**Background**
Our survey company looks for wrecks and buried cables in shallow harbours and on wind farm routes. Single-channel profilers miss small targets between lines. We need a towed surface platform that carries a chirp sound source and a line of receivers, for 3D images of the upper seabed. We will build five a year for our own crews.

**Goals**
- One pass images a swath at least 3 m wide, in lines no more than 0.6 m apart, using our eight-channel recorder.
- Every receiver's position is known within 50 mm at each pulse.
- The source gives at least 185 dB re 1 µPa at 1 m from 2 to 8 kHz. Its depth can be set by hand over at least 130 mm.
- All receivers stay under water when the sea at either end slopes 12 degrees up or down from the middle.
- The tow point can be moved at least 130 mm fore and aft for trim.

**Constraints**
- Tow at up to 3 knots on a two-legged bridle, 750 N per leg with snatch. Allow 125 N of drag at each receiver station.
- Draught 400 mm at most, mass 175 kg at most, buoyancy at least twice the weight.
- Lifted by a four-leg sling at 2 g, and set on deck with no weight on source or receivers.
- Caught by boat hook: 500 N.
- Breaks down with hand tools into units no more than 2.7 m long and 1.9 m wide.
- Ship's supply: 24 V, 8 W for electronics; 300 V, 2 A pulses for the source. Electronics to IP67.
- Uses our three-antenna RTK receiver; antennas are 152 mm across with 5/8-11 UNC sockets.
- Salt water, sun and rough handling.
- We have a general fabrication, machining and electronics workshop, with regional suppliers for cutting, forming, moulding, casting, coating and circuit boards.

The designer's answer:

**Spacing the receivers**

With the source in the middle, each echo comes from halfway between source and receiver. Eight receivers give seven gaps, so a 3 m swath needs a pitch of at least 0.86 m, and 0.6 m lines allow at most 1.2 m. I take 1.0 m: the lines are 0.5 m apart and the swath is 7 × 0.5 = 3.5 m.

**A line that bends with the sea**

A rigid 7 m beam is simplest. At a 12 degree slope its tip would be 3.5 × sin 12° = 0.73 m off the surface, while a receiver hangs only about 245 mm deep. It would come out of the water. Receivers on loose ropes would follow the sea, but their positions could not be held to 50 mm with three antennas.

So there is a stiff centre frame with two stiff wings, hinged 710 mm from the middle and free from 15 degrees down to 20 up. Each wing carries three receiver floats and the frame carries two. One antenna stands on the frame and one on each outermost float, so with the roll and pitch sensor on the centre mast the antennas give the wing angles, and the receivers between are found by geometry.

**Wing poles**

Each wing has two 44.45 × 3 mm poles of 6061-T6, 370 mm apart. The floats are threaded on and shut in by collars, splice sleeves and tip plates, which makes a ladder. Drag about the hinge is 125 × (0.79 + 1.79 + 2.79) = 671 N m, or 671 / 0.37 = 1.8 kN along each pole.

The lift is worse. A wing out of the water weighs 450 N m about its hinge. The aft pole takes an estimated 65%, so at 2 g it sees 585 N m at the hinge. By the first drain hole this has fallen to about 510 N m, on a net section of 3,290 mm³: 155 MPa, against about 240 MPa yield.

A one-piece wing would be 2.99 m long, over the 2.7 m limit. A 38.1 × 2.1 mm tube therefore splices each pole. Two half sleeves and two M6 cross bolts lock the joint, and the longer half is about 1.84 m.

**Hinges that also have to lift**

An aluminium tongue on each pole lies in a stainless fork that is open above. The wing is lowered in, and the bush flanges settle in cradles that line up the holes for a 20 mm clevis pin. The bushes are phenolic laminate, which runs wet and keeps aluminium off stainless. Polyurethane buffers end the swing.

A free hinge would let the wings droop on the crane. A 10 mm ball lock pin crosses each fork over the tongue's tail, 86 mm from the pivot, and goes in once the wing is 3 degrees up. The two pins of a wing share 450 / 0.086 = 5.2 kN, the aft one about 3.4 kN, or 6.8 kN at 2 g. Each of the fork's two cheeks then takes 3.4 kN, a bearing stress of 3,400 / (10 × 3.42) = 99 MPa. With the load spread over the tongue's width, the pin also bends with 3.4 kN × 20.5 mm = 70 N m, or about 710 MPa, so it is of hardened 17-4PH.

The forks are welded to stub poles that sit in 50.8 mm root tubes running right across the frame, so the wings balance each other there and not through the rails. The stub at the root tube's mouth is the most loaded section: 700 N m / 4,360 mm³ = 160 MPa, against 205 MPa for 316.

**Centre frame**

Five frames a year do not pay for tooling. The frame is 31.75 mm square and 25.4 mm round 316 tube, sawn, drilled and TIG-welded, with laser-cut plates. Welded aluminium would be lighter but loses much of its temper at every seam. Square tube gives flat faces, so most ends are plain saw cuts.

With the wings locked up, two bent tube skids reach below everything else. Four root saddles end in lifting eyes. A tube cage guards the electronics and carries the boat hook's loop; 500 N at the middle of its ridge gives 500 × 524 / 4 = 65 N m, or 37 MPa.

**Staying afloat**

Six bought inflatable fenders help to carry the frame. The eight receiver floats need tunnels, decks and posts, which no bought fender has. At 40 a year they justify one rotomould in HDPE. It parts on the hull's centre plane, so the pole tunnels widen outward with 1 degree of draft. The aft tunnel is 12 mm longer than it is high, to take up moulding scatter and heat. Welded trunks lead the posts through the hull and keep it dry. Floats and fenders displace about 350 litres by estimate.

**Hearing and sounding**

The air-filled hull reflects sound. Each receiver hangs 75 mm under the keel, a quarter wave at 5 kHz (1,500 / 5,000 / 4), where the reflection adds to the direct sound. It is a ceramic tube with air inside, potted in a PVC case, and is changed complete with its posts.

One resonator cannot cover 2 to 8 kHz. The source has four transducers, a diagonal pair resonant at 3.8 kHz and another at 5.6 kHz, with tuning coils and damping resistors. The estimate is 189 to 195 dB.

The source slides on two legs in split acetal clamps. An M12 screw moves it 150 mm in 150 / 1.75 = 86 turns. The thread's 3 degree lead is well under its friction angle, so it holds about 24 kg while the clamps are slack.

**Tow and cables**

A split aluminium block grips each rail. Two screws at 5 kN each, on two faces at 0.15 friction, hold 3 kN, four times the leg's pull. The block slides 156 mm for trim.

Umbilical and drive cable are clamped to the spine and hang in a bight ahead of the bow, so the ropes take the tow. Behind each hinge the wing cable has a service loop with about 120 mm to spare at the lower stop. Plugs at every deck let a float or a wing come away.

Most of the electronics sit in a bought IP67 polycarbonate box. The 24 V load is 5 W for the RTK receiver, 1 W for the motion sensor and 1.2 W for the preamplifiers: 7.2 W, plus converter loss.

**Putting it together**

Weld the frame. Hang the inner fenders, then fit the tow clamps, jack and source. Slide in the wired box, and add the outer fenders, centre mast and inner floats with their forks. Build each wing in two halves, join them, lower the wing into its forks and pin it. The tip masts and the cables come last. For transport, draw the pins and undo the splices.

**Check against the brief**

- Swath and lines: met, 3.5 m and 0.5 m, on eight channels.
- Position within 50 mm: to be tested; pole sag counts against it.
- Source level: to be tested.
- Source depth: met, 150 mm.
- Slope of 12 degrees: met, 15 down and 20 up. The slope starts at the middle, but even a wing that only lies parallel to the sea keeps its receivers about 245 − 710 × tan 12° = 94 mm under.
- Tow trim: met, 156 mm.
- Tow load: met, 3 kN grip against 750 N. Behaviour at 3 knots: to be tested.
- Receiver drag: the poles take it, since even with slipping collars each would bend with only 671 / 2 = 336 N m, or about 90 MPa; the collars' grip and their bearing on the hulls are to be tested.
- Antennas: met, each of the three masts ends in a 5/8-11 UNC stud.
- Draught: about 335 mm against 400 mm, met if it floats as reckoned; to be measured afloat.
- Mass: estimated at 135 kg. Adding up frame, small fittings, source and wings gives 74 + 1.5 + 24 + 2 × 27.4 = 154 kg. Either is under 175 kg; to be weighed.
- Buoyancy: met by estimate, 350 / 154 = 2.3 times.
- Lift at 2 g: missed, since the lock pins have to be fitted by hand beside a moving fork. The strength is enough by calculation while all four locks are home, with the least margin at the stub poles; to be proof-loaded.
- Landing: met on a flat deck only while all four locks are home, as a drooping wing would land on its receivers. Even then the source at its lowest clears the skids' plane by only 8 mm, and the lower end of the jack screw does so at every setting. Wind the source up first, and keep the deck under the screw clear.
- Boat hook: met, 37 MPa in the ridge and about 52 MPa in its stays when pulled sideways, against 205 MPa.
- Transport: met, 2.37 m long with the tow rings forward, and 1.65 m wide.
- Power: met at 7.2 W if the converter loses under 0.8 W. The source is laid out for the 300 V, 2 A drive, but its four channels take up to 0.6 A each, or 2.4 A if they peak together. Their joint current from 2 to 8 kHz has to be worked out, and the tuning coils changed if it passes 2 A.
- IP67: bought parts are rated; the assembled box, junction cups and receiver pods are to be tested.
- Salt water, sun and rough handling: not shown. Insulating bushes, anodising and a zinc anode work against corrosion, but a UV-stabilised HDPE has still to be specified for the hulls, and knocks and wear need a sea trial.

One point I do not accept: someone must fit four lock pins before every lift, with the wings raised, which afloat puts hands into a moving fork, and one forgotten pin overloads the wing's other stub pole at 2 g (at least 2 × 450 N m / 4,360 mm³ = 206 MPa), while two let the wing droop on the crane. Before release, it must be made possible to raise, lock and free the wings from the ship, and to see from there that all four locks are home. Still to be worked out are the raising gear, which must lift up to 450 / 2.79 = 161 N at the outermost float, a latch for each fork that carries the aft pin's 6.8 kN and can be freed from the ship, and a mark on each latch that can be read from there. The model does not have this yet: it still has the four lock pins fitted by hand.

Two weak spots stay open. The outermost receivers clear the deck by an estimated 80 mm once play and sag are taken off. The sag in a 2 g landing has to be worked out, and the lock angle raised if it uses this up. The collars' round rims barely overlap the rounded tunnel mouths, so their lugs do most of the bearing. They need wider rims, or washers that cover the mouths, which the model lacks.

design.py (build123d, millimetres) builds the pieces and their assembly, and ends with product, the parts list, where each made piece names the folder of its shop programs. Its other words: bodies: what moves as one, the first standing still; joins: how the copies of a body hold; joints: a tree, each at 0 in the pose drawn; stops: copies that meet at the end of a range; couples: gears, screws, belts and cables; cables: drawn only; order: each copy with the way it comes from, and how far; show: about six seconds of the product at work; stands: false if it is held, hung or bolted down; yearly: how many are made in a year; spec: the ratings, loads, sizes and flows of such a product; drives: what moves each axis; balances: it walks, flies, swims or balances. Part 1 of 4:

FILE: design.py
"""Towed 3D chirp sub-bottom survey platform: a tube frame on six fenders, two hinged wings, eight receiver floats, three RTK masts."""

import functools
import math
from collections import defaultdict

from build123d import *


# ---------------------------------------------------------------- sizes
# The wings run along x and the tow goes toward -y. Afloat, the waterline lies near z = 335 at the frame, and the wings ride 1 degree up.
POLE_Z, DECK_Z = 350, 415
POLE_Y = (-180, 190)
FLOAT_PITCH = 1000
FLOAT_X = tuple((k + 0.5) * FLOAT_PITCH for k in range(4))
HINGE_X, DIHEDRAL = 710, 1
FLAP = (-15, 20)  # down and up from level
EDGE = 0.5  # broken edges
CLEAR = {3: 3.4, 4: 4.5, 5: 5.5, 6: 6.6, 8: 9}  # screw holes
COARSE = {3: 0.5, 4: 0.7, 5: 0.8, 6: 1, 8: 1.25, 10: 1.5, 12: 1.75}
FINE = 1.5  # pitch of posts, lids, sockets and glands
SEAL_LEAD = (0.8, 1.4)  # across and along the 30 degree lead-in of a bore that takes an O-ring

# Frame: 1 1/4 inch square and 1 inch round stainless tube
SQ, SQ_R, TUBE_WALL, BAR_D = 31.75, 3, 1.6, 25.4
ROOT_D, ROOT_WALL = 50.8, 4
RAIL_X, RAIL_Z = 290, POLE_Z + ROOT_D / 2 + SQ / 2
RAIL_TOP = RAIL_Z + SQ / 2
RAIL_Y = (-1145, 1145)
BEAM_Y, BEAM_L = -25, 2 * RAIL_X - SQ
BEARER_Y = (470, 730)
CAGE_X, CAGE_Y, CAGE_Z = RAIL_X + SQ, BEARER_Y[0], 560
RIDGE_L, RIDGE_Y, RIDGE_Z = 570, 720, 650
STRUT_X, STAY_Y = 262, 880  # where struts and stays meet the ridge
PLATE_T, BAR_HOLE, STUB_PROUD = 3.04, 25.8, 3
VENT_D, VENT_AT = 3, 50  # lets the hot air out of a tube that is welded shut
SADDLE_W, SADDLE_RIM, HANGER_W, HANGER_RIM, PLATE_LAP, PLATE_PLAY = 90, 10, 56, 9, 26, 0.4
SADDLE_T, LIFT_RISE, LIFT_R, LIFT_HOLE = 4.76, 20, 22, 18  # each saddle ends in a lifting eye
ROOT_L, ROOT_BOLT_X, ROOT_BORE, ROOT_SEAT = 776, 322, 44, 102
SKID_Y, SKID_R = (-350, 400), 76  # under water
CRUSH_D, CRUSH_WALL, CRUSH_HOLE, WELD_CHAMFER = 9.525, 1.5, 9.8, 1  # sleeves where a bolt crosses a square tube

# Fenders
FENDER_D, FENDER_L, FENDER_SHOULDER, FENDER_WALL = 240, 470, 125, 4
FENDER_EYES, FENDER_CAP_D, FENDER_CAP_H = 590, 132, 26
EYE_D, EYE_OUT, EYE_W = 26, 62, 32
OUTER_X, INNER_X = 437, 148
BOW_BAR_Y, INNER_BAR_Y, STERN_BAR_Y = -1110, -860, 520  # front eye of each pair
SPACER_D, SPACER_WALL, EYE_PLAY = 32, 3, 0.5
EYE_WASHER_D, SPLIT_D, PIN_END = 46, 5, 14
OUTER_PIN_X = OUTER_X + EYE_W / 2 + EYE_PLAY + PLATE_T + SPLIT_D / 2
HANGER_X = RAIL_X - SQ / 2 - PLATE_T
INNER_PIN_X = HANGER_X + PLATE_T + EYE_PLAY + SPLIT_D / 2

# Float, from the middle of its deck
FLOAT_L, FLOAT_BEAM, FLOAT_DEPTH = 900, 204, 250
FLOAT_WALL = 4
RIM_H, RIM_LIP, RIM_R, LIP_R, COVE_R, BILGE_R, MOUTH_R = 26, 10, 10, 6, 3, 20, 5
HULL_HALF = FLOAT_BEAM / 2 - RIM_LIP
SHOULDER_Y, BOW_R, STERN_R = (-160, 170), 30, 36
# Waterlines: depth under the deck, stem, stern post, half beam
TOPSIDES = [(14, -444, 441, HULL_HALF), (115, -404, 431, HULL_HALF)]
BILGE = [TOPSIDES[-1], (160, -383, 425, 87), (205, -356, 416, 74), (FLOAT_DEPTH, -323, 404, 52)]  # under water
TUNNEL_D, TUNNEL_DRAFT, FLOAT_PLAY = 46, 1, 0.3  # at the waist
TUNNEL_SLOT = 12  # the aft tunnel is this much longer, for the moulding's scatter and the sun
POST_Y = (60, 280)
BREATHER_Y, BREATHER_D, BREATHER_FLANGE = 130, 12, (22, 3)

# Posts through the hull and the receiver pod under it
POST_D, POST_BORE, TRUNK_D = 19.05, 9.5, (40, 25)
TRUNK_BORE = {"front": 20, "aft": 20.4, "mast": 29.5}  # the front and mast trunks are drilled to size after welding
TRUNK_GROOVE = 3  # depth of the 45 degree weld groove round each end of a trunk
STUD_D, STUD_L, RELIEF_D, RELIEF_W = 16, 16, 13.8, 2.65  # M16 x 1.5
STUD_TAP, STUD_DRILL = 18.5, 21
SEAL_ROOT, SEAL_AT, SEAL_W, SEAL_BORE = 16, 2, 2.65, 19.2  # an O-ring 16 x 2 lies in a groove at each end, and its bore squeezes it by a fifth
POD_ENTRY, DECK_ENTRY = 7, 10  # how far the shank goes into those bores
FLANGE_D, FOAM_T, FOAM_SET, FOAM_GRIP = 48, 6, 4, 0.5  # foam pads follow the hull as it grows and shrinks with the heat
POD_D, POD_DROP, POD_FLAT, POD_FLAT_L, POD_SOLE = 42, 75, 18, 24, 19
POD_NOSE, POD_BARREL, POD_BACK, POD_SPIGOT, POD_WAY, POD_WAY_R = 62, 26, 18, 14, 8, 7
POD_SEAT = POD_FLAT - POD_ENTRY
POST_L = DECK_ENTRY + FOAM_SET + FLOAT_DEPTH + POD_DROP - POD_SEAT  # between the shoulders
RUNNER_T, RUNNER_H, RUNNER_TAB, RUNNER_RELIEF, RUNNER_SCREW, RUNNER_TAP = 15, 20, 8, 4, 18, (14, 17)  # the skid under the pod
CASE_D, CASE_WALL, CASE_BORE, CASE_L = 32, 3.6, 27, POST_Y[1] - POST_Y[0] - 2 * POD_BACK
CEMENT = 0.1  # play of a cemented or bonded seat
PIEZO_D, PIEZO_BORE, PIEZO_L = 18, 14, 40
ELEMENT_L, ELEMENT_SPIGOT, LEAD_D, LEAD_R = 11, 3, 2.5, 10.4
ELEMENT_Z = (POD_SPIGOT + 1, POD_SPIGOT + 1 + 2 * ELEMENT_L + PIEZO_L)  # outer faces, along the case
CASE_SEAT = ELEMENT_Z[1]  # the case is bored this deep from each end
CASE_WINDOW_D, CASE_WINDOW_PITCH = 18, 21
JACKET_D, JACKET_WALL = 38, 4  # a hose of 30 bore, stretched over the case
CLIP_D, CLIP_T, CLIP_W, CLIP_AT = 37, 0.6, 7, 9
PREAMP_W, PREAMP_L, BOARD_T = 26.6, 56, 1.6
PREAMP_Z = CASE_L - CASE_SEAT + 3 + PREAMP_L / 2
PREAMP_PLUG_Y = 22

# Deck fittings
CAP_D, CAP_H, CAP_FLANGE, CAP_FLATS = 28, 34, 4, 24
CUP_D, CUP_H, CUP_FLATS = 70, 42, 65
CUP_FLOOR, CUP_POCKET, SOCKET_Z = 14, 24, 24
POST_NUT_D, POST_NUT_FLATS, POST_NUT_H = 23.5, 21, 11
CHOCK, CHOCK_L = 12, 50  # two chocks on the deck keep the cup from turning
LID_THREAD, LID_DEEP, LID_D, LID_T, LID_PINS, LID_PIN_D, LID_PIN_DEEP = 50, 8, 64, 3, 32, 4, 5
LID_RELIEF = (LID_THREAD - STUD_D + RELIEF_D, RELIEF_W)
ORING_CORD, ORING_SEAT_D, ORING_SEAT_H = 2, 55, 1.5  # O-ring 50 x 2
TAP_BOARD_D, TAP_BOARD_HOLE, TAP_PLUG_R = 47.5, 24, 17.5
TAP_BOARD_SCREWS, CUP_TAP = ((13, 13), (-13, -13)), (7.5, 9.5)
SOCKET_HEX_H, SOCKET_L, DECK_SOCKET_THREAD, PLUG_TAIL = 6, 22, 8, 12

# Poles: 1 3/4 inch drawn tube, spliced by 1 1/2 inch drawn tube
POLE_D, POLE_WALL, SPLICE_D, SPLICE_WALL = 44.45, 3, 38.1, 2.1
SPIGOT_D, SPIGOT_L, SPRING_PIN_D, SPRING_PIN_AT = 38.2, 50, 4.763, 25  # 3/16 inch pins
DRAIN_D, DRAIN_OFF = 6, 8  # the poles flood, and drain underneath, beside each spigot and tube end that would dam the water
THRUST_D, THRUST_T = 66, 3  # width of the tip plates, and thickness of the masts' washers

# Wing hinges: an aluminium tongue on insulating bushes, in a welded stainless fork that is open above; from the pivot
TONGUE_W, TONGUE_H, TONGUE_TAIL, TONGUE_SHOULDER, TONGUE_SPIGOT_L = 50, 36, 97, 128, 80
BUSH_D, BUSH_L, BUSH_FLANGE_T, BUSH_LEAD = 25, 18, 6, (6, 3)
BUSH_FLANGES = {"Hinge": 40, "Aft": 50}  # the aft flanges don't go down into the front cradles, so a wing can't be pinned on stern first
PIN_D, PIN_HOLE, CLEVIS_L, CLEVIS_HEAD, CLEVIS_HOLE, PIN_WASHER = 20, 20.2, 85, (30, 5), 77, (37, 21, 3)  # ISO 2341 B
BUFFER_D, BUFFER_H, BUFFER_PLATE, BUFFER_STUD, BUFFER_ARMS = 50, 25, 2.5, 28, (100, -70)  # they end the swing down and up in the sea
FORK_X, FORK_GAP = FLOAT_X[0] + HULL_HALF + FLOAT_PLAY, TONGUE_W + 2 * BUSH_FLANGE_T + 0.6
BACK_T, CHEEK_T, CHEEK_R, CHEEK_ROOT, WELD_LAND = 7.94, 3.42, 28, 40, 4.5
STOP_T, STOP_L, STOP_DROP = 6.35, 54, TONGUE_H / 2 + BUFFER_H
CRADLE_T, CRADLE_RIM, CRADLE_TOP, CRADLE_PLAY = 4.76, 7, -4, 0.5
STUB_WALL, STUB_SEAT_D, STUB_SEAT_L = 4, 43.9, 101
STUB_X = (ROOT_L / 2 - STUB_SEAT_L + 1, FORK_X + BACK_T + STUB_PROUD)

# Lifting lock: a ball lock pin across each fork, over the tongue's tail, keeps the wing above level on the crane and on deck
# It goes in whenever the wing stands at this angle or higher, and leaves it free to rise; under tow it is stowed above the pivot.
LOCK_ANGLE, LOCK_ARM, LOCK_HOLE, LOCK_SEAT_D, LOCK_SEAT_DEEP = 3, -86, 10.2, 12.7, 5
STOW_RISE, STOW_RIM, LANYARD_EYE, LANYARD_HOLE = 34, 12, (-45, 20), 4
LOCK_D, LOCK_GRIP, LOCK_TIP, LOCK_BALL, LOCK_OVER = 10, 70, 9.6, 3.8, 12
LOCK_SHOULDER, LOCK_HANDLE, LOCK_BUTTON = (14, 2.5), (40, 15, 15), (8, 4)

# Along the wing
INNER_POLE_X = (HINGE_X + TONGUE_SHOULDER, 1612)
SPLICE_X = (1460, 2450)
SLEEVE_D, SLEEVE_L = 68, 130
SLEEVE_FLAT = 27  # from the axis to the seats of its cross bolts
SLEEVE_X = FLOAT_X[2] - HULL_HALF - FLOAT_PLAY - SLEEVE_L
SLEEVE_SCREW_Z = (SLEEVE_L / 4, 3 * SLEEVE_L / 4)
TIP_PLUG_T, TIP_TAP = 3, (16, 20)
OUTER_POLE_X = (SLEEVE_X + SLEEVE_L / 2, FLOAT_X[3] + HULL_HALF + FLOAT_PLAY - TIP_PLUG_T)
COLLAR_D, COLLAR_W, COLLAR_LUG, COLLAR_LUG_W, COLLAR_SCREW, COLLAR_FILLET = 62, 16, 14, 22, 6.5, 4  # lug and screw from the rim
SLIT, CLAMP_PLAY = 2, 0.05

# Masts
MAST_D, TIP_MAST_L, CENTRE_MAST_L = 31.75, 644, 803
WRAP_W, WRAP_DROP = 30, 256  # the tape that holds the antenna's lead, from the top of the tube
MAST_SPIGOT_D, MAST_SPIGOT_L, MAST_STEP_L, FERRULE_D, FERRULE_H = 28.2, 40, 80, 36, 6
MAST_POST_D, MAST_POST_NECK, MAST_WASHER_D = 28.575, (12, 22), 56
MAST_PIN_D, MAST_PIN_L, MAST_PIN_HOLE = 7.938, 48, 8
UNC_D, UNC_PITCH, UNC_L, UNC_RELIEF = 15.875, 25.4 / 11, 20, (12.6, 4)  # 5/8-11 UNC antenna stud
SEAT_H, SEAT_SHANK = 8, 25.6
ANTENNA_D, ANTENNA_HUB, ANTENNA_RIM, ANTENNA_H, TNC_R = 152, 38, 28, 52, 42
SENSOR_Z, SENSOR_SIZE, SENSOR_SCREWS, SENSOR_SEAT = 1085, (66, 44, 36), 34, 26
SENSOR_COLLAR_D, SENSOR_PAD, SENSOR_TAP = 46, 27, (12, 15)

# Source: four Tonpilz transducers on a cradle
# One diagonal pair resonates at 3.8 kHz and the other at 5.6; with their tuning coils they give 189 to 195 dB re 1 uPa at 1 m from 2 to 8 kHz.
CLAMP_W, CLAMP_H, CLAMP_DEEP, CLAMP_GAP, CLAMP_BOLTS, CLAMP_LIP, RAIL_CHANNEL = 66, 42, 21.5, 1, 46, 5, 32
CLAMP_PLATE_T, CLAMP_PLATE_W = 6.35, 31
SOURCE_Y, SOURCE_Z, SOURCE_PITCH, SOURCE_TRAVEL = BEAM_Y + SQ / 2 + CLAMP_DEEP, 8, 150, 150
LEG_X, LEG_TOP, SOURCE_STUDS, SUPPORT_L = 190, 422, 315, 360
LEG_PIN_Z = (RAIL_Z - SOURCE_Z - CLAMP_H / 2 - SOURCE_TRAVEL - SPRING_PIN_D / 2, RAIL_Z - SOURCE_Z + CLAMP_H / 2 + SPRING_PIN_D / 2)
SOURCE_PLATE, SOURCE_PLATE_T, WINDOW_D, LEG_NOTCH = (424, 360), 3.42, 118, 40
ISOLATOR_D, ISOLATOR_H, ISOLATOR_NECK, STUD_FLANGE = 30, 6, 16, 1
SOURCE_DRAIN_D = 12  # under each leg
FACE_T, FACE_SCREWS, FACE_PCD = 5.5, 6, 132
FACE_NOSE, FACE_PROUD, FACE_CROWN = (117.6, 116.6), 0.5, 2  # each face fills its window, and is crowned under the plate so that no air stays on it
HOUSING_D, PIPE_BORE, HOUSING_BORE, HOUSING_L = 141.3, 121.1, 123, 161  # 5 inch schedule 80 pipe, bored out
HEAD_D, HEAD_RIM, HEAD_H, HEAD_SEAT_D, HEAD_TAP, HEAD_DRILL = 122.4, 9, 34, 44, 22.5, 26
HEAD_SEAL, HEAD_GROOVE_D, HEAD_GROOVE_W = (115, 3), 118.2, 4  # O-ring, squeezed by a fifth
STACKS, STACK_BORE, STACK_RINGS, RING_H, STACK_END, TAB_Y = {"Slim stack": 25, "Ceramic stack": 38}, 10, 20, 3, 2, 4
STACK_L = STACK_RINGS * RING_H + 2 * STACK_END
TAIL_D, TAIL_L, TAIL_NECK_D, TAIL_NECK_L, TAIL_HOLE, TAIL_POCKET = 92, 45, 70, 7, 8.5, (14.5, 9)
PAD_T, PAD_WAY, PAD_WAY_R = 10, 8, 52
TOP_T, TOP_SKIRT, TOP_BORE = 10, 11, 112
ANODE_D, ANODE_H, ANODE_AT, BOND_AT, BOND_X = 50, 15, (180, 80), (-180, 80), -250

# Screw jack, which lifts the source and holds it while the clamps are slack
JACK_D, JACK_L, JACK_OFFSET, JACK_WAY, BRACKET_L = 12, 480, 25, 20, 70
JACK_NUT_D, JACK_NUT_HEAD = 30, 24
JACK_BUSH_D, JACK_BUSH_L, JACK_BUSH_FLANGE = 14, 9, (20, 1)
KNOB_D, KNOB_H, KNOB_HUB_D, KNOB_HUB_H, KNOB_INSERT, KNOB_TAP, KNOB_GRIP, JAM_NUT = 63, 42, 20, 21, 16, 22, 18, (18, 6)  # DIN 6336

# Tow points and cable cleats
TOW_Y, TOW_CLAMP_L, TOW_CLAMP_H, TOW_CLAMP_DEEP, TOW_CLAMP_R, TOW_BOLTS = -935, 50, 68, 24, 4, 48
NUT_SLOT_W, NUT_SLOT_DEEP, NUT_SLOT_PAST, NUT_SLOT_R = 10.2, 8, 6.5, 3.2  # holds an M6 nut by its flats
TOW_EYE_T, TOW_REACH, TOW_RISE, TOW_EYE_R, TOW_HOLE = 6.35, 55, 46, 14, 10.5
SHACKLE_D, SHACKLE_GAP, SHACKLE_L, RING_D, RING_WIRE = 10, 18, 40, 40, 8
CLEAT_Y, CLEAT_X, CLEAT_L, CLEAT_DEEP, CLEAT_PINCH = (-1000, -230), (-34, 44), 24, 18, 0.6
UMBILICAL_D, UMBILICAL_X, DRIVE_D, DRIVE_X, ROPE_D = 25, 24, 13, -18, 12
WING_CABLE_D, SOURCE_CABLE_D, COAX_D, TIE_T, TIE_W, HITCH_R = 12, 10, 5, 1.3, 4.8, 26

# Junction box, from the middle of its underside
BOX_Y, BOX_SIZE, BOX_LID_H, BOX_WALL, BOX_R = sum(BEARER_Y) / 2, (560, 190, 100), 30, 4, 12
BOX_FLANGE, BOX_FLANGE_T, LID_FLANGE_T, LID_SCREW_OUT, LID_SCREW_PITCH = 14, 10, 8, 8, 108
GASKET, GASKET_GROOVE = 3, (4.5, 2.4)  # the flanges close on each other, and squeeze it by a fifth
LUG_X, LUG_W, LUG_T, LUG_HOLE, BOX_BOSS_H, GLAND_Z = 245, 28, 6, 8, 12, 55
LARGE_WASHER = {6: (18, 6.4, 1.6), 8: (24, 8.4, 2)}  # ISO 7093
CHASSIS, CHASSIS_T, CHASSIS_SCREWS = (520, 160), 3.42, (500, 140)
MAIN_BOARD, MAIN_BOARD_AT, MAIN_BOARD_HOLES, STANDOFF_D, STANDOFF_H = (170, 80), (0, 25), (158, 68), 4.2, 16
TERMINAL_EDGE = (4.5 - MAIN_BOARD[0] / 2, 4.5 - MAIN_BOARD[1] / 2)  # the terminals stand along the board's left and front edge
TERMINALS = {**{name: (x, TERMINAL_EDGE[1]) for name, x in (("left wing", -57), ("umbilical left", -22), ("umbilical right", 22), ("right wing", 57))},
             **{name: (TERMINAL_EDGE[0], y) for name, y in (("receiver", 16), ("corrections", -5), ("sensor", -20))}}
RECEIVER, RECEIVER_AT, RECEIVER_HOLES = (110, 90, 36), (-170, 25), 124
TUNER, TUNER_AT, TUNER_HOLES = (164, 80), (174, -23), (152, 40)
TUNER_CHANNELS, TUNER_TERMINAL_Y, TUNER_POLE_PITCH = tuple((k - 1.5) * 36 for k in range(4)), 32, 9.52
TUNER_LIVE = (1, -1, 1, -1)  # the side of each channel that carries the stack's 800 V, away from the board's screws
DAMPER, DAMPER_Y, DAMPER_HOLES, DAMPER_FOOT, DAMPER_TAGS = (14, 27, 15), 54, (19.8, 18.3), (8, 2), 51  # aluminium-housed resistors of 25 W
DAMPER_OHMS = (680, 470)  # for the slim and the wide stack
EARTH_X, CHASSIS_EARTHS, CHASSIS_STUD_D, CHASSIS_STUD_L = 40, ((-30, -48), (45, -48)), 6, 20
RING_HOLE, RING_W, RING_T, RING_REACH, RING_BARREL, RING_TUBE, RING_BORE = 6.4, 10, 1.2, 18, 7, 4.2, 2.6  # ring terminal M6 for 2.5 mm2
EARTH_WIRE_D = 3  # 2.5 mm2, over its thin insulation
SHRINK_WALL, SHRINK_TAIL = 0.8, 12  # the adhesive-lined sleeve of a terminal that lies in the wet, and its length on the wire
FEED_HEX, FEED_BODY_L, FEED_STUD_L = (19, 5), 11, 12  # the solid stud that takes the earth through the box's wall
GLANDS = {12: (12, 15, 21, 7), 20: (12, 25, 27, 13)}  # by thread: thread length, spanner size, height, bore
GLAND_NUTS = {12: (18, 5), 16: (22, 5), 20: (26, 6), 40: (50, 9.5)}  # by thread: spanner size, height
# Bulkhead connectors: thread, spanner size, nose, and the plug's diameter, length and cable
CONNECTORS = {"Wing": (16, 22, 18, 26, 60, WING_CABLE_D), "Source": (16, 22, 18, 26, 60, SOURCE_CABLE_D),
              "Drive": (20, 27, 22, 32, 70, DRIVE_D), "Umbilical": (40, 50, 42, 54, 110, UMBILICAL_D)}
TNC_D, TNC_PITCH, TNC_PLUG_L = 11.1, 25.4 / 28, 26  # 7/16-28
TNC_MOUNT, TNC_HEX, TNC_L, TNC_NUT = (12.7, 10), (17.5, 3), 15, (16, 3)  # 1/2-28 through the wall
# What goes through the box's front (-1) and rear (1) wall: kind, x, wall
PORTS = {"left coax": ("TNC", -215, -1), "centre coax": ("TNC", -175, -1), "left wing": ("Wing", -125, -1), "sensor": ("Gland", -75, -1),
         "drive": ("Drive", -30, -1), "umbilical": ("Umbilical", 40, -1), "right wing": ("Wing", 125, -1), "right coax": ("TNC", 215, -1),
         "vent": ("Vent", -60, 1), "earth": ("Stud", EARTH_X, 1), **{f"source {k}": ("Source", 95 + 40 * k, 1) for k in range(4)}}
PORT_THREADS = {"TNC": TNC_MOUNT[0], "Gland": 12, "Vent": 12, "Stud": 12, **{kind: sizes[0] for kind, sizes in CONNECTORS.items()}}

UP, DOWN = (Align.CENTER, Align.CENTER, Align.MIN), (Align.CENTER, Align.CENTER, Align.MAX)
X, Y, Z = Vector(1, 0, 0), Vector(0, 1, 0), Vector(0, 0, 1)
SIDES = {-1: "left", 1: "right"}


# ---------------------------------------------------------------- features that many pieces share
def outline(*points):
    """The half section of a round piece about Z, from (radius, z) corners; a third number makes that side an arc."""
    with BuildSketch(Plane.XZ) as half:
        with BuildLine():
            for a, b in zip(points, points[1:] + points[:1]):
                RadiusArc(a[:2], b[:2], b[2]) if len(b) > 2 else Line(a[:2], b)
        make_face()
    return half.sketch


def hole(at, along, d, depth, point=False):
    """A hole from a point inward; a blind drilled one ends in the drill's point."""
    with Locations(Plane(at, z_dir=along)):
        Cylinder(d / 2, depth, align=UP, mode=Mode.SUBTRACT)
        if point:
            with Locations((0, 0, depth)):
                Cone(d / 2, 0, 0.3 * d, align=UP, mode=Mode.SUBTRACT)


def tapped_hole(at, along, d, pitch, thread, drilled, point=True):
    hole(at, along, d - pitch, drilled, point)
    hole(at, along, d, thread)


def lead_ins(middle, along, d, thickness, size=EDGE):
    """Chamfers both mouths of a through hole."""
    for s in SIDES:
        with Locations(Plane(Vector(middle) - along * (s * thickness / 2), z_dir=along * s)):
            Cone(d / 2 + size, d / 2, size, align=UP, mode=Mode.SUBTRACT)


def cross_holes(heights, along, d, across=80):
    for z in heights:
        hole(Z * z - along * across / 2, along, d, across)


def sleeve_holes(heights, along):
    """Holes across a square tube for crush sleeves, chamfered for a weld that is dressed flush."""
    cross_holes(heights, along, CRUSH_HOLE)
    for z in heights:
        lead_ins(Z * z, along, CRUSH_HOLE, SQ, WELD_CHAMFER)


def vent(width):
    hole((0, -width / 2, VENT_AT), Y, VENT_D, 2 * TUBE_WALL)


def seal_bore(at, along, d, depth):
    """A bore that an O-ring slides into."""
    hole(at, along, d, depth)
    with Locations(Plane(at, z_dir=along)):
        Cone(d / 2 + SEAL_LEAD[0], d / 2, SEAL_LEAD[1], align=UP, mode=Mode.SUBTRACT)


def stud_socket(at, along, entry):
    """The bore for a post's shank and its seal, and the thread for its stud."""
    tapped_hole(at, along, STUD_D, FINE, entry + STUD_TAP, entry + STUD_DRILL, point=False)
    seal_bore(at, along, SEAL_BORE, entry)


def tangent(point, r, side):
    """Where a line from a point touches a circle about the origin, counter-clockwise (1) or clockwise (-1) from it."""
    return tuple((Vector(point).normalized() * r).rotate(Axis.Z, side * math.degrees(math.acos(r / math.hypot(*point)))))[:2]


def hexagon(flats, z, height):
    """A hexagon with turned corners."""
    r, c = 0.578 * flats, 0.045 * flats
    with BuildPart() as nut:
        revolve(outline((0, z), (r - 2 * c, z), (r, z + c), (r, z + height - c), (r - 2 * c, z + height), (0, z + height)))
        with BuildSketch(Plane.XY.offset(z)):
            RegularPolygon(flats / 2, 6, major_radius=False)
        extrude(amount=height, mode=Mode.INTERSECT)
    return nut.part


def square_section(inset=0):
    with BuildSketch() as section:
        RectangleRounded(SQ - 2 * inset, SQ - 2 * inset, SQ_R - inset)
    return section.sketch


def square_tube(length):
    extrude(square_section() - square_section(TUBE_WALL), amount=length)


def round_tube(d, wall, length):
    Cylinder(d / 2, length, align=UP)
    Cylinder(d / 2 - wall, length, align=UP, mode=Mode.SUBTRACT)


def entering_tube(d, wall, length):
    """A tube that goes into another, with a lead-in on each end."""
    r = d / 2
    revolve(outline((r - wall, 0), (r - 1, 0), (r, 1), (r, length - 1), (r - 1, length), (r - wall, length)))


def bored_tube(d, wall, length, bore, depth):
    """A tube with a true seat bored in each end."""
    seat = [(bore / 2 + EDGE, 0), (bore / 2, EDGE), (bore / 2, depth), (d / 2 - wall, depth)]
    revolve(outline((d / 2, length), (d / 2, 0), *seat, *[(r, length - z) for r, z in reversed(seat)]))


def o_ring(middle, cord):
    with BuildPart() as ring:
        Torus(middle / 2, cord / 2)
    return ring.part


def stud_corners(z, way=1, d=STUD_D, length=STUD_L, relief=(RELIEF_D, RELIEF_W)):
    """A threaded end, from its shoulder at z to its tip: relief, thread, chamfer."""
    lead = (d - relief[0]) / 2
    return [(relief[0] / 2, z), (relief[0] / 2, z + way * relief[1]), (d / 2, z + way * relief[1]),
            (d / 2, z + way * (length - lead)), (d / 2 - lead, z + way * length)]


def spigot_corners(z, way=1, d=SPIGOT_D, length=SPIGOT_L):
    """A spigot, from its shoulder at z to its lead-in."""
    return [(d / 2, z), (d / 2, z + way * (length - 1)), (d / 2 - 1, z + way * length), (0, z + way * length)]


# ---------------------------------------------------------------- frame
STRUT_ENDS = ((CAGE_X, CAGE_Y + SQ / 2, CAGE_Z), (STRUT_X, RIDGE_Y - SQ / 2, RIDGE_Z))
STAY_ENDS = ((RAIL_X, STAY_Y, RAIL_TOP), (STRUT_X, RIDGE_Y, RIDGE_Z - SQ / 2))
THROUGH_BAR_Y = (BOW_BAR_Y, STERN_BAR_Y, STERN_BAR_Y + FENDER_EYES)
RAIL_L, SPINE_L = RAIL_Y[1] - RAIL_Y[0], BEAM_Y - SQ / 2 - RAIL_Y[0]
RAIL_HOLES = [y - RAIL_Y[0] for y in (*THROUGH_BAR_Y, BOW_BAR_Y + FENDER_EYES)]
CLEAT_HOLES = [y - RAIL_Y[0] for y in CLEAT_Y]
BEAM_HOLES = [BEAM_L / 2 + s * LEG_X + t * CLAMP_BOLTS / 2 for s in SIDES for t in SIDES]
BEARER_HOLES = [BEAM_L / 2 + s * LUG_X for s in SIDES]
CAGE_POST_L, CAGE_RAIL_L = CAGE_Z - RAIL_Z, 2 * CAGE_X + SQ
FENDER_BAR_L, INNER_BAR_L = 2 * (OUTER_PIN_X + PIN_END), 2 * (INNER_PIN_X + PIN_END)
FENDER_STUB_L = FENDER_BAR_L / 2 - RAIL_X + SQ / 2 + STUB_PROUD
ROOT_HOLES = [ROOT_L / 2 + s * ROOT_BOLT_X for s in SIDES]
OUTER_SPACER_L = OUTER_X - EYE_W / 2 - RAIL_X - SQ / 2 - EYE_PLAY
INNER_SPACER_L = HANGER_X - INNER_X - EYE_W / 2 - EYE_PLAY
MIDDLE_SPACER_L = 2 * INNER_X - EYE_W - EYE_PLAY


def slant(ends, normal):
    """Length and mitre of a tube between two parallel faces."""
    run = Vector(ends[1]) - Vector(ends[0])
    return run.length, run.get_angle(normal)


def make_rail():
    with BuildPart() as rail:
        square_tube(RAIL_L)
        cross_holes(RAIL_HOLES, X, BAR_HOLE)
    return rail.part


def make_spine():
    with BuildPart() as spine:
        square_tube(SPINE_L)
        cross_holes(RAIL_HOLES[:1], X, BAR_HOLE)
        sleeve_holes(CLEAT_HOLES, Y)
    return spine.part


def make_mast_beam():
    with BuildPart() as beam:
        square_tube(BEAM_L)
        cross_holes([BEAM_L / 2], Y, BAR_HOLE)
        sleeve_holes(BEAM_HOLES, X)
        vent(SQ)
    return beam.part


def make_box_bearer():
    with BuildPart() as bearer:
        square_tube(BEAM_L)
        sleeve_holes(BEARER_HOLES, Y)
        vent(SQ)
    return bearer.part


def make_crush_sleeve():
    return washer(CRUSH_D, CRUSH_D - 2 * CRUSH_WALL, SQ)


def make_cage_post():
    with BuildPart() as post:
        square_tube(CAGE_POST_L)
    return post.part


def make_cage_rail():
    with BuildPart() as rail:
        square_tube(CAGE_RAIL_L)
    return rail.part


def make_ridge_bar():
    with BuildPart() as ridge:
        square_tube(RIDGE_L)
    return ridge.part


def mitred_tube(length, mitre):
    with BuildPart() as tube:
        with Locations((0, 0, -BAR_D)):
            round_tube(BAR_D, TUBE_WALL, length + 2 * BAR_D)
        split(bisect_by=Plane.XY.rotated((0, -mitre, 0)))
        split(bisect_by=Plane.XY.offset(length).rotated((0, -mitre, 0)), keep=Keep.BOTTOM)
        vent(BAR_D)
    return tube.part


def make_cage_strut():
    return mitred_tube(*slant(STRUT_ENDS, Y))


def make_cage_stay():
    return mitred_tube(*slant(STAY_ENDS, Z))


def make_fender_bar():
    with BuildPart() as bar:
        round_tube(BAR_D, TUBE_WALL, FENDER_BAR_L)
        cross_holes([PIN_END, FENDER_BAR_L - PIN_END], Y, SPLIT_D)
    return bar.part


def make_fender_stub():
    with BuildPart() as stub:
        round_tube(BAR_D, TUBE_WALL, FENDER_STUB_L)
        cross_holes([FENDER_STUB_L - PIN_END], Y, SPLIT_D)
    return stub.part


def make_inner_bar():
    with BuildPart() as bar:
        round_tube(BAR_D, TUBE_WALL, INNER_BAR_L)
        cross_holes([PIN_END, INNER_BAR_L - PIN_END], Y, SPLIT_D)
    return bar.part


def make_root_tube():
    """Its bolts cross it on the level, where the wing's weight doesn't strain the poles."""
    with BuildPart() as tube:
        bored_tube(ROOT_D, ROOT_WALL, ROOT_L, ROOT_BORE, ROOT_SEAT)
        cross_holes(ROOT_HOLES, Y, CLEAR[8])
    return tube.part


def make_skid():
    """Takes the platform's weight on deck, below source and pods; it floods and drains by a hole in its middle."""
    half, low, top = (SKID_Y[1] - SKID_Y[0]) / 2, BAR_D / 2, RAIL_Z - SQ / 2
    with BuildPart() as skid:
        with BuildLine(Plane.XZ):
            FilletPolyline((-half, top), (-half, low), (half, low), (half, top), radius=SKID_R)
        with BuildSketch(Plane((-half, 0, top))):
            Circle(BAR_D / 2)
            Circle(BAR_D / 2 - TUBE_WALL, mode=Mode.SUBTRACT)
        sweep()
        hole((0, 0, -1), Z, VENT_D, BAR_D + 2)
    return skid.part


def hung_plate(width, tube_d, rim, thickness, eye=False):
    """A plate that laps the side of a rail and carries a tube under it."""
    under, r = RAIL_Z - SQ / 2 - POLE_Z, tube_d / 2 + rim
    x, y = tangent((width / 2, under), r, -1)
    lap, eye_y = under + PLATE_LAP, under + SQ + LIFT_RISE
    with BuildPart() as plate:
        with BuildSketch() as flat:
            with BuildLine():
                for s in SIDES:
                    Polyline((s * x, y), (s * width / 2, under), (s * width / 2, lap))
                ThreePointArc((-x, y), (0, -r), (x, y))
                if eye:
                    u, v = tangent((width / 2, lap - eye_y), LIFT_R, 1)
                    ThreePointArc((-u, eye_y + v), (0, eye_y + LIFT_R), (u, eye_y + v))
                    for s in SIDES:
                        Line((s * width / 2, lap), (s * u, eye_y + v))
                else:
                    Line((-width / 2, lap), (width / 2, lap))
            make_face()
            fillet(flat.vertices().filter_by(lambda corner: abs(corner.Y - lap) < 0.01), 4)
            Circle((tube_d + PLATE_PLAY) / 2, mode=Mode.SUBTRACT)
            if eye:
                with Locations((0, eye_y)):
                    Circle(LIFT_HOLE / 2, mode=Mode.SUBTRACT)
        extrude(amount=thickness)
    return plate.part


def make_root_saddle():
    return hung_plate(SADDLE_W, ROOT_D, SADDLE_RIM, SADDLE_T, eye=True)


def make_bar_hanger():
    return hung_plate(HANGER_W, BAR_D, HANGER_RIM, PLATE_T)


def make_mast_seat():
    with BuildPart() as seat:
        revolve(outline(*spigot_corners(0, -1, SEAT_SHANK, SQ)[::-1], (MAST_D / 2, 0), (MAST_D / 2, SEAT_H),
                        *spigot_corners(SEAT_H, 1, MAST_SPIGOT_D, MAST_STEP_L)))
        cross_holes([SEAT_H + MAST_STEP_L / 2], Y, CLEAR[6])
    return seat.part


def make_tube_plug():
    with BuildPart() as plug:
        extrude(square_section(), amount=3)
        chamfer(plug.faces().sort_by(Axis.Z)[-1].edges(), 1)
        extrude(square_section(TUBE_WALL), amount=-13)
        Box(SQ - 8, SQ - 8, 13, align=DOWN, mode=Mode.SUBTRACT)
    return plug.part


def make_round_plug(d):
    r, bore = d / 2, d / 2 - TUBE_WALL + 0.35  # over its ribs
    with BuildPart() as plug:
        revolve(outline((0, 3), (r - 1, 3), (r, 2), (r, 0), (bore, 0), (bore, -9), (bore - 1, -10), (bore - 2.5, -10), (bore - 2.5, 0), (0, 0)))
    return plug.part


# ---------------------------------------------------------------- fenders
def make_fender():
    r, end, cap = FENDER_D / 2, FENDER_L / 2, FENDER_CAP_D / 2
    sweep_r = (FENDER_SHOULDER ** 2 + (r - cap) ** 2) / (2 * (r - cap))
    with BuildPart() as fender:
        revolve(outline((0, -end), (cap, -end), (r, FENDER_SHOULDER - end, -sweep_r), (r, end - FENDER_SHOULDER), (cap, end, -sweep_r), (0, end)))
        offset(amount=-FENDER_WALL, mode=Mode.SUBTRACT)
    return fender.part


def make_fender_end():
    reach = (FENDER_EYES - FENDER_L) / 2
    with BuildPart() as end:
        revolve(outline((0, 0), (FENDER_CAP_D / 2, 0), (EYE_W / 2, FENDER_CAP_H, -110), (0, FENDER_CAP_H)))
        with BuildSketch(Plane.YZ):
            with Locations((0, reach / 2 + 1)):
                Trapezoid(EYE_OUT + 16, reach - 2, math.degrees(math.atan2(reach - 2, 8)))
            with Locations((0, reach)):
                Circle(EYE_OUT / 2)
                Circle(EYE_D / 2, mode=Mode.SUBTRACT)
        extrude(amount=EYE_W / 2, both=True)
        with Locations((38, 0, 4)):
            Cylinder(6, 17, align=UP)  # inflation valve
    return end.part


def spacer(length):
    with BuildPart() as sleeve:
        round_tube(SPACER_D, SPACER_WALL, length)
    return sleeve.part


def make_outer_spacer():
    return spacer(OUTER_SPACER_L)


def make_inner_spacer():
    return spacer(INNER_SPACER_L)


def make_middle_spacer():
    return spacer(MIDDLE_SPACER_L)


def washer(outside, bore, thickness):
    with BuildPart() as ring:
        with BuildSketch():
            Circle(outside / 2)
            Circle(bore / 2, mode=Mode.SUBTRACT)
        extrude(amount=thickness)
    return ring.part


def make_eye_washer():
    return washer(EYE_WASHER_D, BAR_D + PLATE_PLAY, PLATE_T)


# ---------------------------------------------------------------- float
def waterline(depth, stem, stern, half, inset):
    """A level section: straight sides, and at each end two long arcs that meet in a round."""
    with BuildSketch(Plane.XY.offset(-depth)) as plan:
        with BuildLine():
            for end, shoulder, r in ((stem, SHOULDER_Y[0], BOW_R - inset), (stern, SHOULDER_Y[1], STERN_R - inset)):
                way, run = math.copysign(1, end), abs(end - shoulder) - r
                sweep_r = (half ** 2 + run ** 2 - r ** 2) / (2 * (half - r))
                x, y = r * (sweep_r - half) / (sweep_r - r), shoulder + way * run * sweep_r / (sweep_r - r)
                ThreePointArc((-x, y), (0, end), (x, y))
                for side in SIDES:
                    TangentArc((side * half, shoulder), (side * x, y), tangent=(0, way))
            for side in SIDES:
                Line((side * half, SHOULDER_Y[0]), (side * half, SHOULDER_Y[1]))
        make_face()
    return plan.sketch


def waterlines(rows, inset):
    """The sections of these rows, set in square to the skin."""
    sections = []
    for k, (depth, *sizes) in enumerate(rows):
        a, b = TOPSIDES if rows[k] in TOPSIDES else (rows[k - 1], rows[min(k + 1, len(rows) - 1)])
        steep = [math.hypot(1, (v - u) / (b[0] - a[0])) for u, v in zip(a[1:], b[1:])]
        sections.append(waterline(depth, *(s - math.copysign(inset, s) * f for s, f in zip(sizes, steep)), RIM_LIP + inset))
    return sections


@functools.cache
def hull_form(inset):
    """The float as a solid, set in from its outside."""
    def ledge():
        return min(hull.faces().filter_by(Plane.XY), key=lambda f: abs(f.center().Z + RIM_H - inset))

    with BuildPart() as hull:
        loft(waterlines(TOPSIDES, inset), ruled=True)
        loft(waterlines(BILGE, inset))
        if inset:
            split(bisect_by=Plane.XY.offset(inset - FLOAT_DEPTH))
        fillet(hull.faces().sort_by(Axis.Z)[0].edges(), BILGE_R - inset)
        extrude(waterline(inset, inset - FLOAT_L / 2, FLOAT_L / 2 - inset, FLOAT_BEAM / 2 - inset, inset), amount=RIM_H - 2 * inset, dir=-Z)
        fillet(ledge().inner_wires()[0].edges(), COVE_R + inset)
        fillet(ledge().outer_wire().edges(), LIP_R - inset)
        fillet(hull.faces().sort_by(Axis.Z)[-1].edges(), RIM_R - inset)
        with BuildSketch(Plane.YZ):  # tunnels for the poles, which widen from the mould's parting
            with Locations((POLE_Y[0], POLE_Z - DECK_Z)):
                Circle(TUNNEL_D / 2 + inset)
            with Locations((POLE_Y[1], POLE_Z - DECK_Z)):
                SlotCenterToCenter(TUNNEL_SLOT, TUNNEL_D + 2 * inset)
        extrude(amount=FLOAT_BEAM, both=True, taper=-TUNNEL_DRAFT, mode=Mode.SUBTRACT)
        fillet([e for e in hull.edges(Select.LAST) if abs(e.center().X) > HULL_HALF - RIM_LIP], MOUTH_R - inset)
    return hull.part


def make_hull():
    with BuildPart() as hull:
        add(hull_form(0))
        add(hull_form(FLOAT_WALL), mode=Mode.SUBTRACT)
        for y, d in zip(POST_Y, TRUNK_D):
            hole((0, y, 1), -Z, d, FLOAT_DEPTH + 2)
            lead_ins((0, y, -FLOAT_DEPTH / 2), Z, d, FLOAT_DEPTH, TRUNK_GROOVE)
        hole((0, BREATHER_Y, 1), -Z, BREATHER_D, FLOAT_WALL + 2)
    return hull.part


def make_breather():
    with BuildPart() as plug:
        Cylinder(BREATHER_FLANGE[0] / 2, BREATHER_FLANGE[1], align=UP)
        chamfer(plug.faces().sort_by(Axis.Z)[-1].edges(), 1)
        Cylinder(BREATHER_D / 2, 2 * FLOAT_WALL, align=DOWN)
        Cylinder(BREATHER_D / 2 - 2, 2 * FLOAT_WALL, align=DOWN, mode=Mode.SUBTRACT)
    return plug.part


def make_front_trunk():
    """A trunk ties deck to keel, and keeps the water out of the hull."""
    return washer(TRUNK_D[0], TRUNK_BORE["front"], FLOAT_DEPTH)


def make_mast_trunk():
    return washer(TRUNK_D[0], TRUNK_BORE["mast"], FLOAT_DEPTH)


def make_aft_trunk():
    return washer(TRUNK_D[1], TRUNK_BORE["aft"], FLOAT_DEPTH)


def make_deck_chock():
    with BuildPart() as chock:
        Box(CHOCK, CHOCK, CHOCK_L, align=UP)
    return chock.part


def post_end(z, way):
    """From the shank to the tip: the seal's groove, the shoulder at z, and the stud."""
    r, near, far = POST_D / 2, z - way * SEAL_AT, z - way * (SEAL_AT + SEAL_W)
    return [(r, far), (SEAL_ROOT / 2, far), (SEAL_ROOT / 2, near), (r, near), (r, z - way * EDGE), (r - EDGE, z), *stud_corners(z, way)]


def make_post():
    with BuildPart() as post:
        revolve(outline((POST_BORE / 2, -STUD_L), *post_end(0, -1)[::-1], *post_end(POST_L, 1), (POST_BORE / 2, POST_L + STUD_L)))
    return post.part


def make_post_nut():
    """Tightens on the post's shoulder, metal on metal; the foam pad keeps the cup up against its flange."""
    with BuildPart() as nut:
        Cylinder(POST_NUT_D / 2, POST_NUT_H, align=UP)
        with BuildSketch(Plane.XY.offset(CUP_FLOOR - DECK_ENTRY)):
            Circle(POST_NUT_D)
            RegularPolygon(POST_NUT_FLATS / 2, 6, major_radius=False, mode=Mode.SUBTRACT)
        extrude(amount=POST_NUT_H, mode=Mode.SUBTRACT)
        hole((0, 0, 0), Z, STUD_D, POST_NUT_H)
    return nut.part


def make_post_flange():
    return washer(FLANGE_D, POST_D + PLATE_PLAY, PLATE_T)


def make_post_pad():
    return washer(FLANGE_D, POST_D - FOAM_GRIP, FOAM_T)


def make_post_cap():
    r = FLANGE_D / 2
    with BuildPart() as cap:
        revolve(outline((0, 0), (r, 0), (r, CAP_FLANGE - 1), (r - 1, CAP_FLANGE), (CAP_D / 2, CAP_FLANGE), (CAP_D / 2, CAP_H - 3), (CAP_D / 2 - 3, CAP_H), (0, CAP_H)))
        stud_socket((0, 0, 0), Z, DECK_ENTRY)
        with Locations(*[(0, s * (CAP_FLATS + CAP_D) / 2, 2 * CAP_FLANGE) for s in SIDES]):
            Box(CAP_D, CAP_D, CAP_H, align=UP, mode=Mode.SUBTRACT)  # spanner flats
    return cap.part


# ---------------------------------------------------------------- receiver pod
def make_pod_end():
    r, tip = POD_D / 2, 4
    sweep_r = ((POD_NOSE - POD_BARREL) ** 2 + (r - tip) ** 2) / (2 * (r - tip))
    with BuildPart() as end:
        revolve(outline((0, POD_NOSE), (tip, POD_NOSE), (r, POD_BARREL, sweep_r), (r, -POD_BACK),
                        *spigot_corners(-POD_BACK, -1, CASE_BORE - CEMENT, POD_SPIGOT)))
        hole((0, -POD_WAY_R, -POD_BACK - POD_SPIGOT), Z, POD_WAY, POD_BACK + POD_SPIGOT, point=True)
        with Locations((0, POD_FLAT + r, 0)):
            Box(POD_D, POD_D, POD_FLAT_L, mode=Mode.SUBTRACT)
        with Locations((0, -POD_SOLE - r, 0)):
            Box(POD_D, POD_D, 2 * POD_NOSE, mode=Mode.SUBTRACT)
        stud_socket((0, POD_FLAT, 0), -Y, POD_ENTRY)
        tapped_hole((0, -POD_SOLE, RUNNER_SCREW), Y, 5, COARSE[5], *RUNNER_TAP)
    return end.part


RUNNER_HOLES = [s * ((POST_Y[1] - POST_Y[0]) / 2 + RUNNER_SCREW) for s in SIDES]


def make_pod_skid():
    """Lands first, and leads the float's weight straight into the posts; it stands clear of the jacket."""
    screw, clear = RUNNER_HOLES[1], CASE_L / 2 + 2
    half = [(clear - RUNNER_RELIEF, -RUNNER_RELIEF), (clear, 0), (screw + RUNNER_TAB, 0), (screw + RUNNER_TAB, -RUNNER_TAB),
            (screw - RUNNER_TAB, -RUNNER_TAB), (screw - 2 * RUNNER_TAB, -RUNNER_H)]
    with BuildPart() as skid:
        with BuildSketch():
            Polygon(*half[::-1], *[(-x, y) for x, y in half], align=None)
        extrude(amount=RUNNER_T)
        for x in RUNNER_HOLES:
            hole((x, 0, RUNNER_T / 2), -Y, CLEAR[5], RUNNER_TAB)
    return skid.part


CASE_WINDOWS = [sum(ELEMENT_Z) / 2 + s * CASE_WINDOW_PITCH / 2 for s in SIDES]


def make_receiver_case():
    with BuildPart() as case:
        bored_tube(CASE_D, CASE_WALL, CASE_L, CASE_BORE, CASE_SEAT)
        cross_holes(CASE_WINDOWS, X, CASE_WINDOW_D)
    return case.part


def make_potting():
    """Fills the case round the ceramic, and its windows up to the jacket, so that the sound reaches the whole outside of the tube."""
    with BuildPart() as resin:
        with BuildSketch(Plane.YZ):
            with Locations(*[(0, z) for z in CASE_WINDOWS]):
                Circle(CASE_WINDOW_D / 2)
        extrude(amount=CASE_D, both=True)
        with Locations((0, 0, ELEMENT_Z[0] + ELEMENT_L)):
            Cylinder(CASE_D / 2, PIEZO_L, align=UP, mode=Mode.INTERSECT)
            Cylinder(CASE_BORE / 2, PIEZO_L, align=UP)
            Cylinder(PIEZO_D / 2, PIEZO_L, align=UP, mode=Mode.SUBTRACT)
    return resin.part


def make_receiver_jacket():
    with BuildPart() as jacket:
        round_tube(JACKET_D, JACKET_WALL, CASE_L)
    return jacket.part


def make_jacket_clip():
    with BuildPart() as clip:
        Cylinder(CLIP_D / 2 + CLIP_T, CLIP_W)
        with Locations((0, CLIP_D / 2 + 1, 0)):
            Box(7, 5, CLIP_W)  # the pinched ear
        Cylinder(CLIP_D / 2, CLIP_W, mode=Mode.SUBTRACT)
    return clip.part


def make_element_plug():
    """Carries one end of the ceramic tube and shuts the air in it; the holes for the leads are stopped with epoxy."""
    r, nose = (CASE_BORE - CEMENT) / 2, (PIEZO_BORE - CEMENT) / 2
    with BuildPart() as plug:
        revolve(outline((0, 0), (r - EDGE, 0), (r, EDGE), (r, ELEMENT_L), (nose, ELEMENT_L), (nose, ELEMENT_L + ELEMENT_SPIGOT - EDGE),
                        (nose - EDGE, ELEMENT_L + ELEMENT_SPIGOT), (0, ELEMENT_L + ELEMENT_SPIGOT)))
        hole((0, 0, 0), Z, LEAD_D, ELEMENT_L + ELEMENT_SPIGOT)
        hole((0, LEAD_R, 0), Z, LEAD_D, ELEMENT_L)
    return plug.part


def make_piezo_tube():
    return washer(PIEZO_D, PIEZO_BORE, PIEZO_L)


def make_preamplifier():
    with BuildPart() as board:
        with BuildSketch():
            Rectangle(PREAMP_W, PREAMP_L)
        extrude(amount=BOARD_T)
    return board.part

# ---------------------------------------------------------------- deck junction
def make_junction_cup():
    r, bore = CUP_D / 2, (LID_THREAD - FINE) / 2
    with BuildPart() as cup:
        revolve(outline((0, 0), (r - 1, 0), (r, 1), (r, CUP_H - 1), (r - 1, CUP_H), (ORING_SEAT_D / 2, CUP_H),
                        (ORING_SEAT_D / 2, CUP_H - ORING_SEAT_H), (bore, CUP_H - ORING_SEAT_H), (bore, CUP_FLOOR), (0, CUP_FLOOR)))
        hole((0, 0, CUP_H), -Z, LID_THREAD, LID_DEEP + 1)
        with Locations(*[(s * (CUP_FLATS + CUP_D) / 2, 0, 0) for s in SIDES]):
            Box(CUP_D, CUP_D, CUP_H, align=UP, mode=Mode.SUBTRACT)
        hole((-r, 0, SOCKET_Z), X, STUD_D, CUP_D)
        seal_bore((0, 0, 0), Z, SEAL_BORE, DECK_ENTRY)
        hole((0, 0, DECK_ENTRY), Z, CUP_POCKET, CUP_FLOOR - DECK_ENTRY)
        for x, y in TAP_BOARD_SCREWS:
            tapped_hole((x, y, CUP_FLOOR), -Z, 3, COARSE[3], *CUP_TAP)
    return cup.part


def make_junction_lid():
    with BuildPart() as lid:
        revolve(outline((0, LID_T), (LID_D / 2 - 1.5, LID_T), (LID_D / 2, LID_T - 1.5), (LID_D / 2, 0),
                        *stud_corners(0, -1, LID_THREAD, LID_DEEP, LID_RELIEF), (0, -LID_DEEP)))
        for s in SIDES:
            hole((0, s * LID_PINS / 2, LID_T), -Z, LID_PIN_D, LID_PIN_DEEP, point=True)  # for a pin spanner
    return lid.part


def make_tap_board():
    with BuildPart() as board:
        add(washer(TAP_BOARD_D, TAP_BOARD_HOLE, BOARD_T))
        for x, y in TAP_BOARD_SCREWS:
            hole((x, y, 0), Z, 3.2, BOARD_T)
    return board.part


def socket_thread(kind):
    """Long enough for the box's wall and a lock nut."""
    return BOX_WALL + GLAND_NUTS[CONNECTORS[kind][0]][1] + 3


def make_socket(kind, thread=None):
    (d, flats, nose), thread = CONNECTORS[kind][:3], thread or socket_thread(kind)
    with BuildPart() as socket:
        add(hexagon(flats, 0, SOCKET_HEX_H))
        Cylinder(nose / 2, SOCKET_L, align=UP)
        Cylinder(d / 2, thread, align=DOWN)
        hole((0, 0, -thread), Z, d - 6, 6)
    return socket.part


def make_plug(kind):
    nose, d, length, cable_d = CONNECTORS[kind][2:]
    start, r, sleeve = SOCKET_HEX_H + 1, d / 2, length / 2 + 4
    with BuildPart() as plug:
        revolve(outline((nose / 2, start), (r - 1, start), (r, start + 1), (r, sleeve), (r - 3, sleeve + 4), (cable_d / 2 + 1.5, length),
                        (cable_d / 2, length), (cable_d / 2, length - PLUG_TAIL), (0, length - PLUG_TAIL), (0, SOCKET_L), (nose / 2, SOCKET_L)))
        with BuildSketch(Plane.XY.offset(start + 3)):
            with PolarLocations(r + 1, 8):
                Circle(2)
        extrude(amount=length / 3, mode=Mode.SUBTRACT)  # grip of the locking sleeve
    return plug.part


def make_blanking_plug():
    with BuildPart() as plug:
        add(hexagon(19, 0, 5))
        Cylinder(STUD_D / 2, 8, align=DOWN)
    return plug.part


# ---------------------------------------------------------------- poles and hinges
STUB_L, INNER_POLE_L, OUTER_POLE_L, SPLICE_L = (b - a for a, b in (STUB_X, INNER_POLE_X, OUTER_POLE_X, SPLICE_X))
SPLICE_PIN_X, SPLICE_BOLT_X = FLOAT_X[1], [SLEEVE_X + z for z in SLEEVE_SCREW_Z]
INNER_DRAINS = (TONGUE_SPIGOT_L + DRAIN_OFF, SPLICE_X[0] - DRAIN_OFF - INNER_POLE_X[0])
OUTER_DRAINS = (SPLICE_X[1] + DRAIN_OFF - OUTER_POLE_X[0], OUTER_POLE_L / 2, OUTER_POLE_L - SPIGOT_L - DRAIN_OFF)


def drains(heights):
    """In the underside of a pole, whose x points up."""
    for z in heights:
        hole((0, 0, z), -X, DRAIN_D, POLE_D)


def make_stub_pole():
    r, seat = POLE_D / 2, STUB_SEAT_D / 2
    with BuildPart() as pole:
        revolve(outline((r - STUB_WALL, 0), (seat - 1, 0), (seat, 1), (seat, STUB_SEAT_L), (r, STUB_SEAT_L + 1), (r, STUB_L), (r - STUB_WALL, STUB_L)))
        cross_holes([ROOT_BOLT_X - STUB_X[0]], Y, CLEAR[8])
    return pole.part


def make_inner_pole():
    with BuildPart() as pole:
        round_tube(POLE_D, POLE_WALL, INNER_POLE_L)
        cross_holes([SPRING_PIN_AT, SPLICE_PIN_X - INNER_POLE_X[0]], Y, SPRING_PIN_D)
        drains(INNER_DRAINS)
    return pole.part


def make_splice_tube():
    with BuildPart() as tube:
        entering_tube(SPLICE_D, SPLICE_WALL, SPLICE_L)
        cross_holes([SPLICE_PIN_X - SPLICE_X[0]], Y, SPRING_PIN_D)
        cross_holes([x - SPLICE_X[0] for x in SPLICE_BOLT_X], Y, CLEAR[6])
    return tube.part


def make_outer_pole():
    with BuildPart() as pole:
        round_tube(POLE_D, POLE_WALL, OUTER_POLE_L)
        cross_holes([OUTER_POLE_L - SPRING_PIN_AT], Y, SPRING_PIN_D)
        cross_holes([SPLICE_BOLT_X[1] - OUTER_POLE_X[0]], Y, CLEAR[6])
        drains(OUTER_DRAINS)
    return pole.part


def make_tip_plug():
    r = POLE_D / 2
    with BuildPart() as plug:
        revolve(outline((0, TIP_PLUG_T), (r - EDGE, TIP_PLUG_T), (r, TIP_PLUG_T - EDGE), (r, 0), *spigot_corners(0, -1)))
        tapped_hole((0, 0, TIP_PLUG_T), -Z, 8, COARSE[8], *TIP_TAP)
        cross_holes([-SPRING_PIN_AT], Y, SPRING_PIN_D)
    return plug.part


def make_tip_plate():
    """Keeps the outermost float on its poles."""
    with BuildPart() as plate:
        with BuildSketch():
            SlotCenterPoint((sum(POLE_Y) / 2, 0), (POLE_Y[1], 0), THRUST_D)
            with Locations(*[(y, 0) for y in POLE_Y]):
                Circle(CLEAR[8] / 2, mode=Mode.SUBTRACT)
        extrude(amount=PLATE_T)
    return plate.part


def swung(end, along, under):
    """Where a point of the tongue lies, outward and up from the pivot, when the wing is on its lower (0) or upper (1) stop."""
    return tuple(Vector(along, -under).rotate(Axis.Z, FLAP[end]))[:2]


LOCK_AT = tuple(Vector(LOCK_ARM, (TONGUE_H + LOCK_D) / 2 - LOCK_SEAT_DEEP).rotate(Axis.Z, LOCK_ANGLE))[:2]
LOCK_HOLES = (LOCK_AT, (0, STOW_RISE))  # for lifting, and for towing


def make_fork_back():
    """Bears on the side of the inner float; x points up."""
    with BuildPart() as back:
        with BuildSketch():
            with Locations(((CHEEK_R - CHEEK_ROOT) / 2, 0)):
                RectangleRounded(CHEEK_R + CHEEK_ROOT + 2 * WELD_LAND, FORK_GAP + 2 * (CHEEK_T + WELD_LAND), 4)
            Circle((POLE_D + PLATE_PLAY) / 2, mode=Mode.SUBTRACT)
        extrude(amount=BACK_T)
    return back.part


def make_fork_cheek():
    """Its origin is the pivot; x runs outward and y up. Its lower edges follow the two stop plates, and none of its holes admits a finger."""
    root, reach, under = FORK_X + BACK_T - HINGE_X, STOP_L / 2 + WELD_LAND, STOP_DROP + STOP_T + WELD_LAND
    nose = swung(0, BUFFER_ARMS[0] + reach, STOP_DROP - WELD_LAND)
    waist = swung(0, under * math.tan(math.radians(FLAP[1] - FLAP[0]) / 2), under)
    boss = tangent(nose, CHEEK_R, 1)
    with BuildPart() as cheek:
        with BuildSketch() as flat:
            with BuildLine():
                Polyline((0, CHEEK_R), (root, CHEEK_R), (root, -CHEEK_ROOT), swung(1, BUFFER_ARMS[1] - reach, under), waist,
                         swung(0, BUFFER_ARMS[0] + reach, under), nose, boss)
                RadiusArc(boss, (0, CHEEK_R), -CHEEK_R)
            make_face()
            fillet(flat.vertices().filter_by(lambda v: v.Y < -CHEEK_ROOT - 1), 4)
            with Locations((0, STOW_RISE)):
                Circle(STOW_RIM)
                Rectangle(2 * STOW_RIM, STOW_RISE, align=(Align.CENTER, Align.MAX))
            fillet(flat.vertices().filter_by(lambda v: abs(abs(v.X) - STOW_RIM) < 0.01 and 0 < v.Y < STOW_RISE - 1), 4)
            for spots, d in (([(0, 0)], PIN_HOLE), (LOCK_HOLES, LOCK_HOLE), ([LANYARD_EYE], LANYARD_HOLE)):
                with Locations(*spots):
                    Circle(d / 2, mode=Mode.SUBTRACT)
        extrude(amount=CHEEK_T)
    return cheek.part


def make_stop_plate():
    with BuildPart() as plate:
        Box(FORK_GAP, STOP_L, STOP_T, align=UP)
    return plate.part
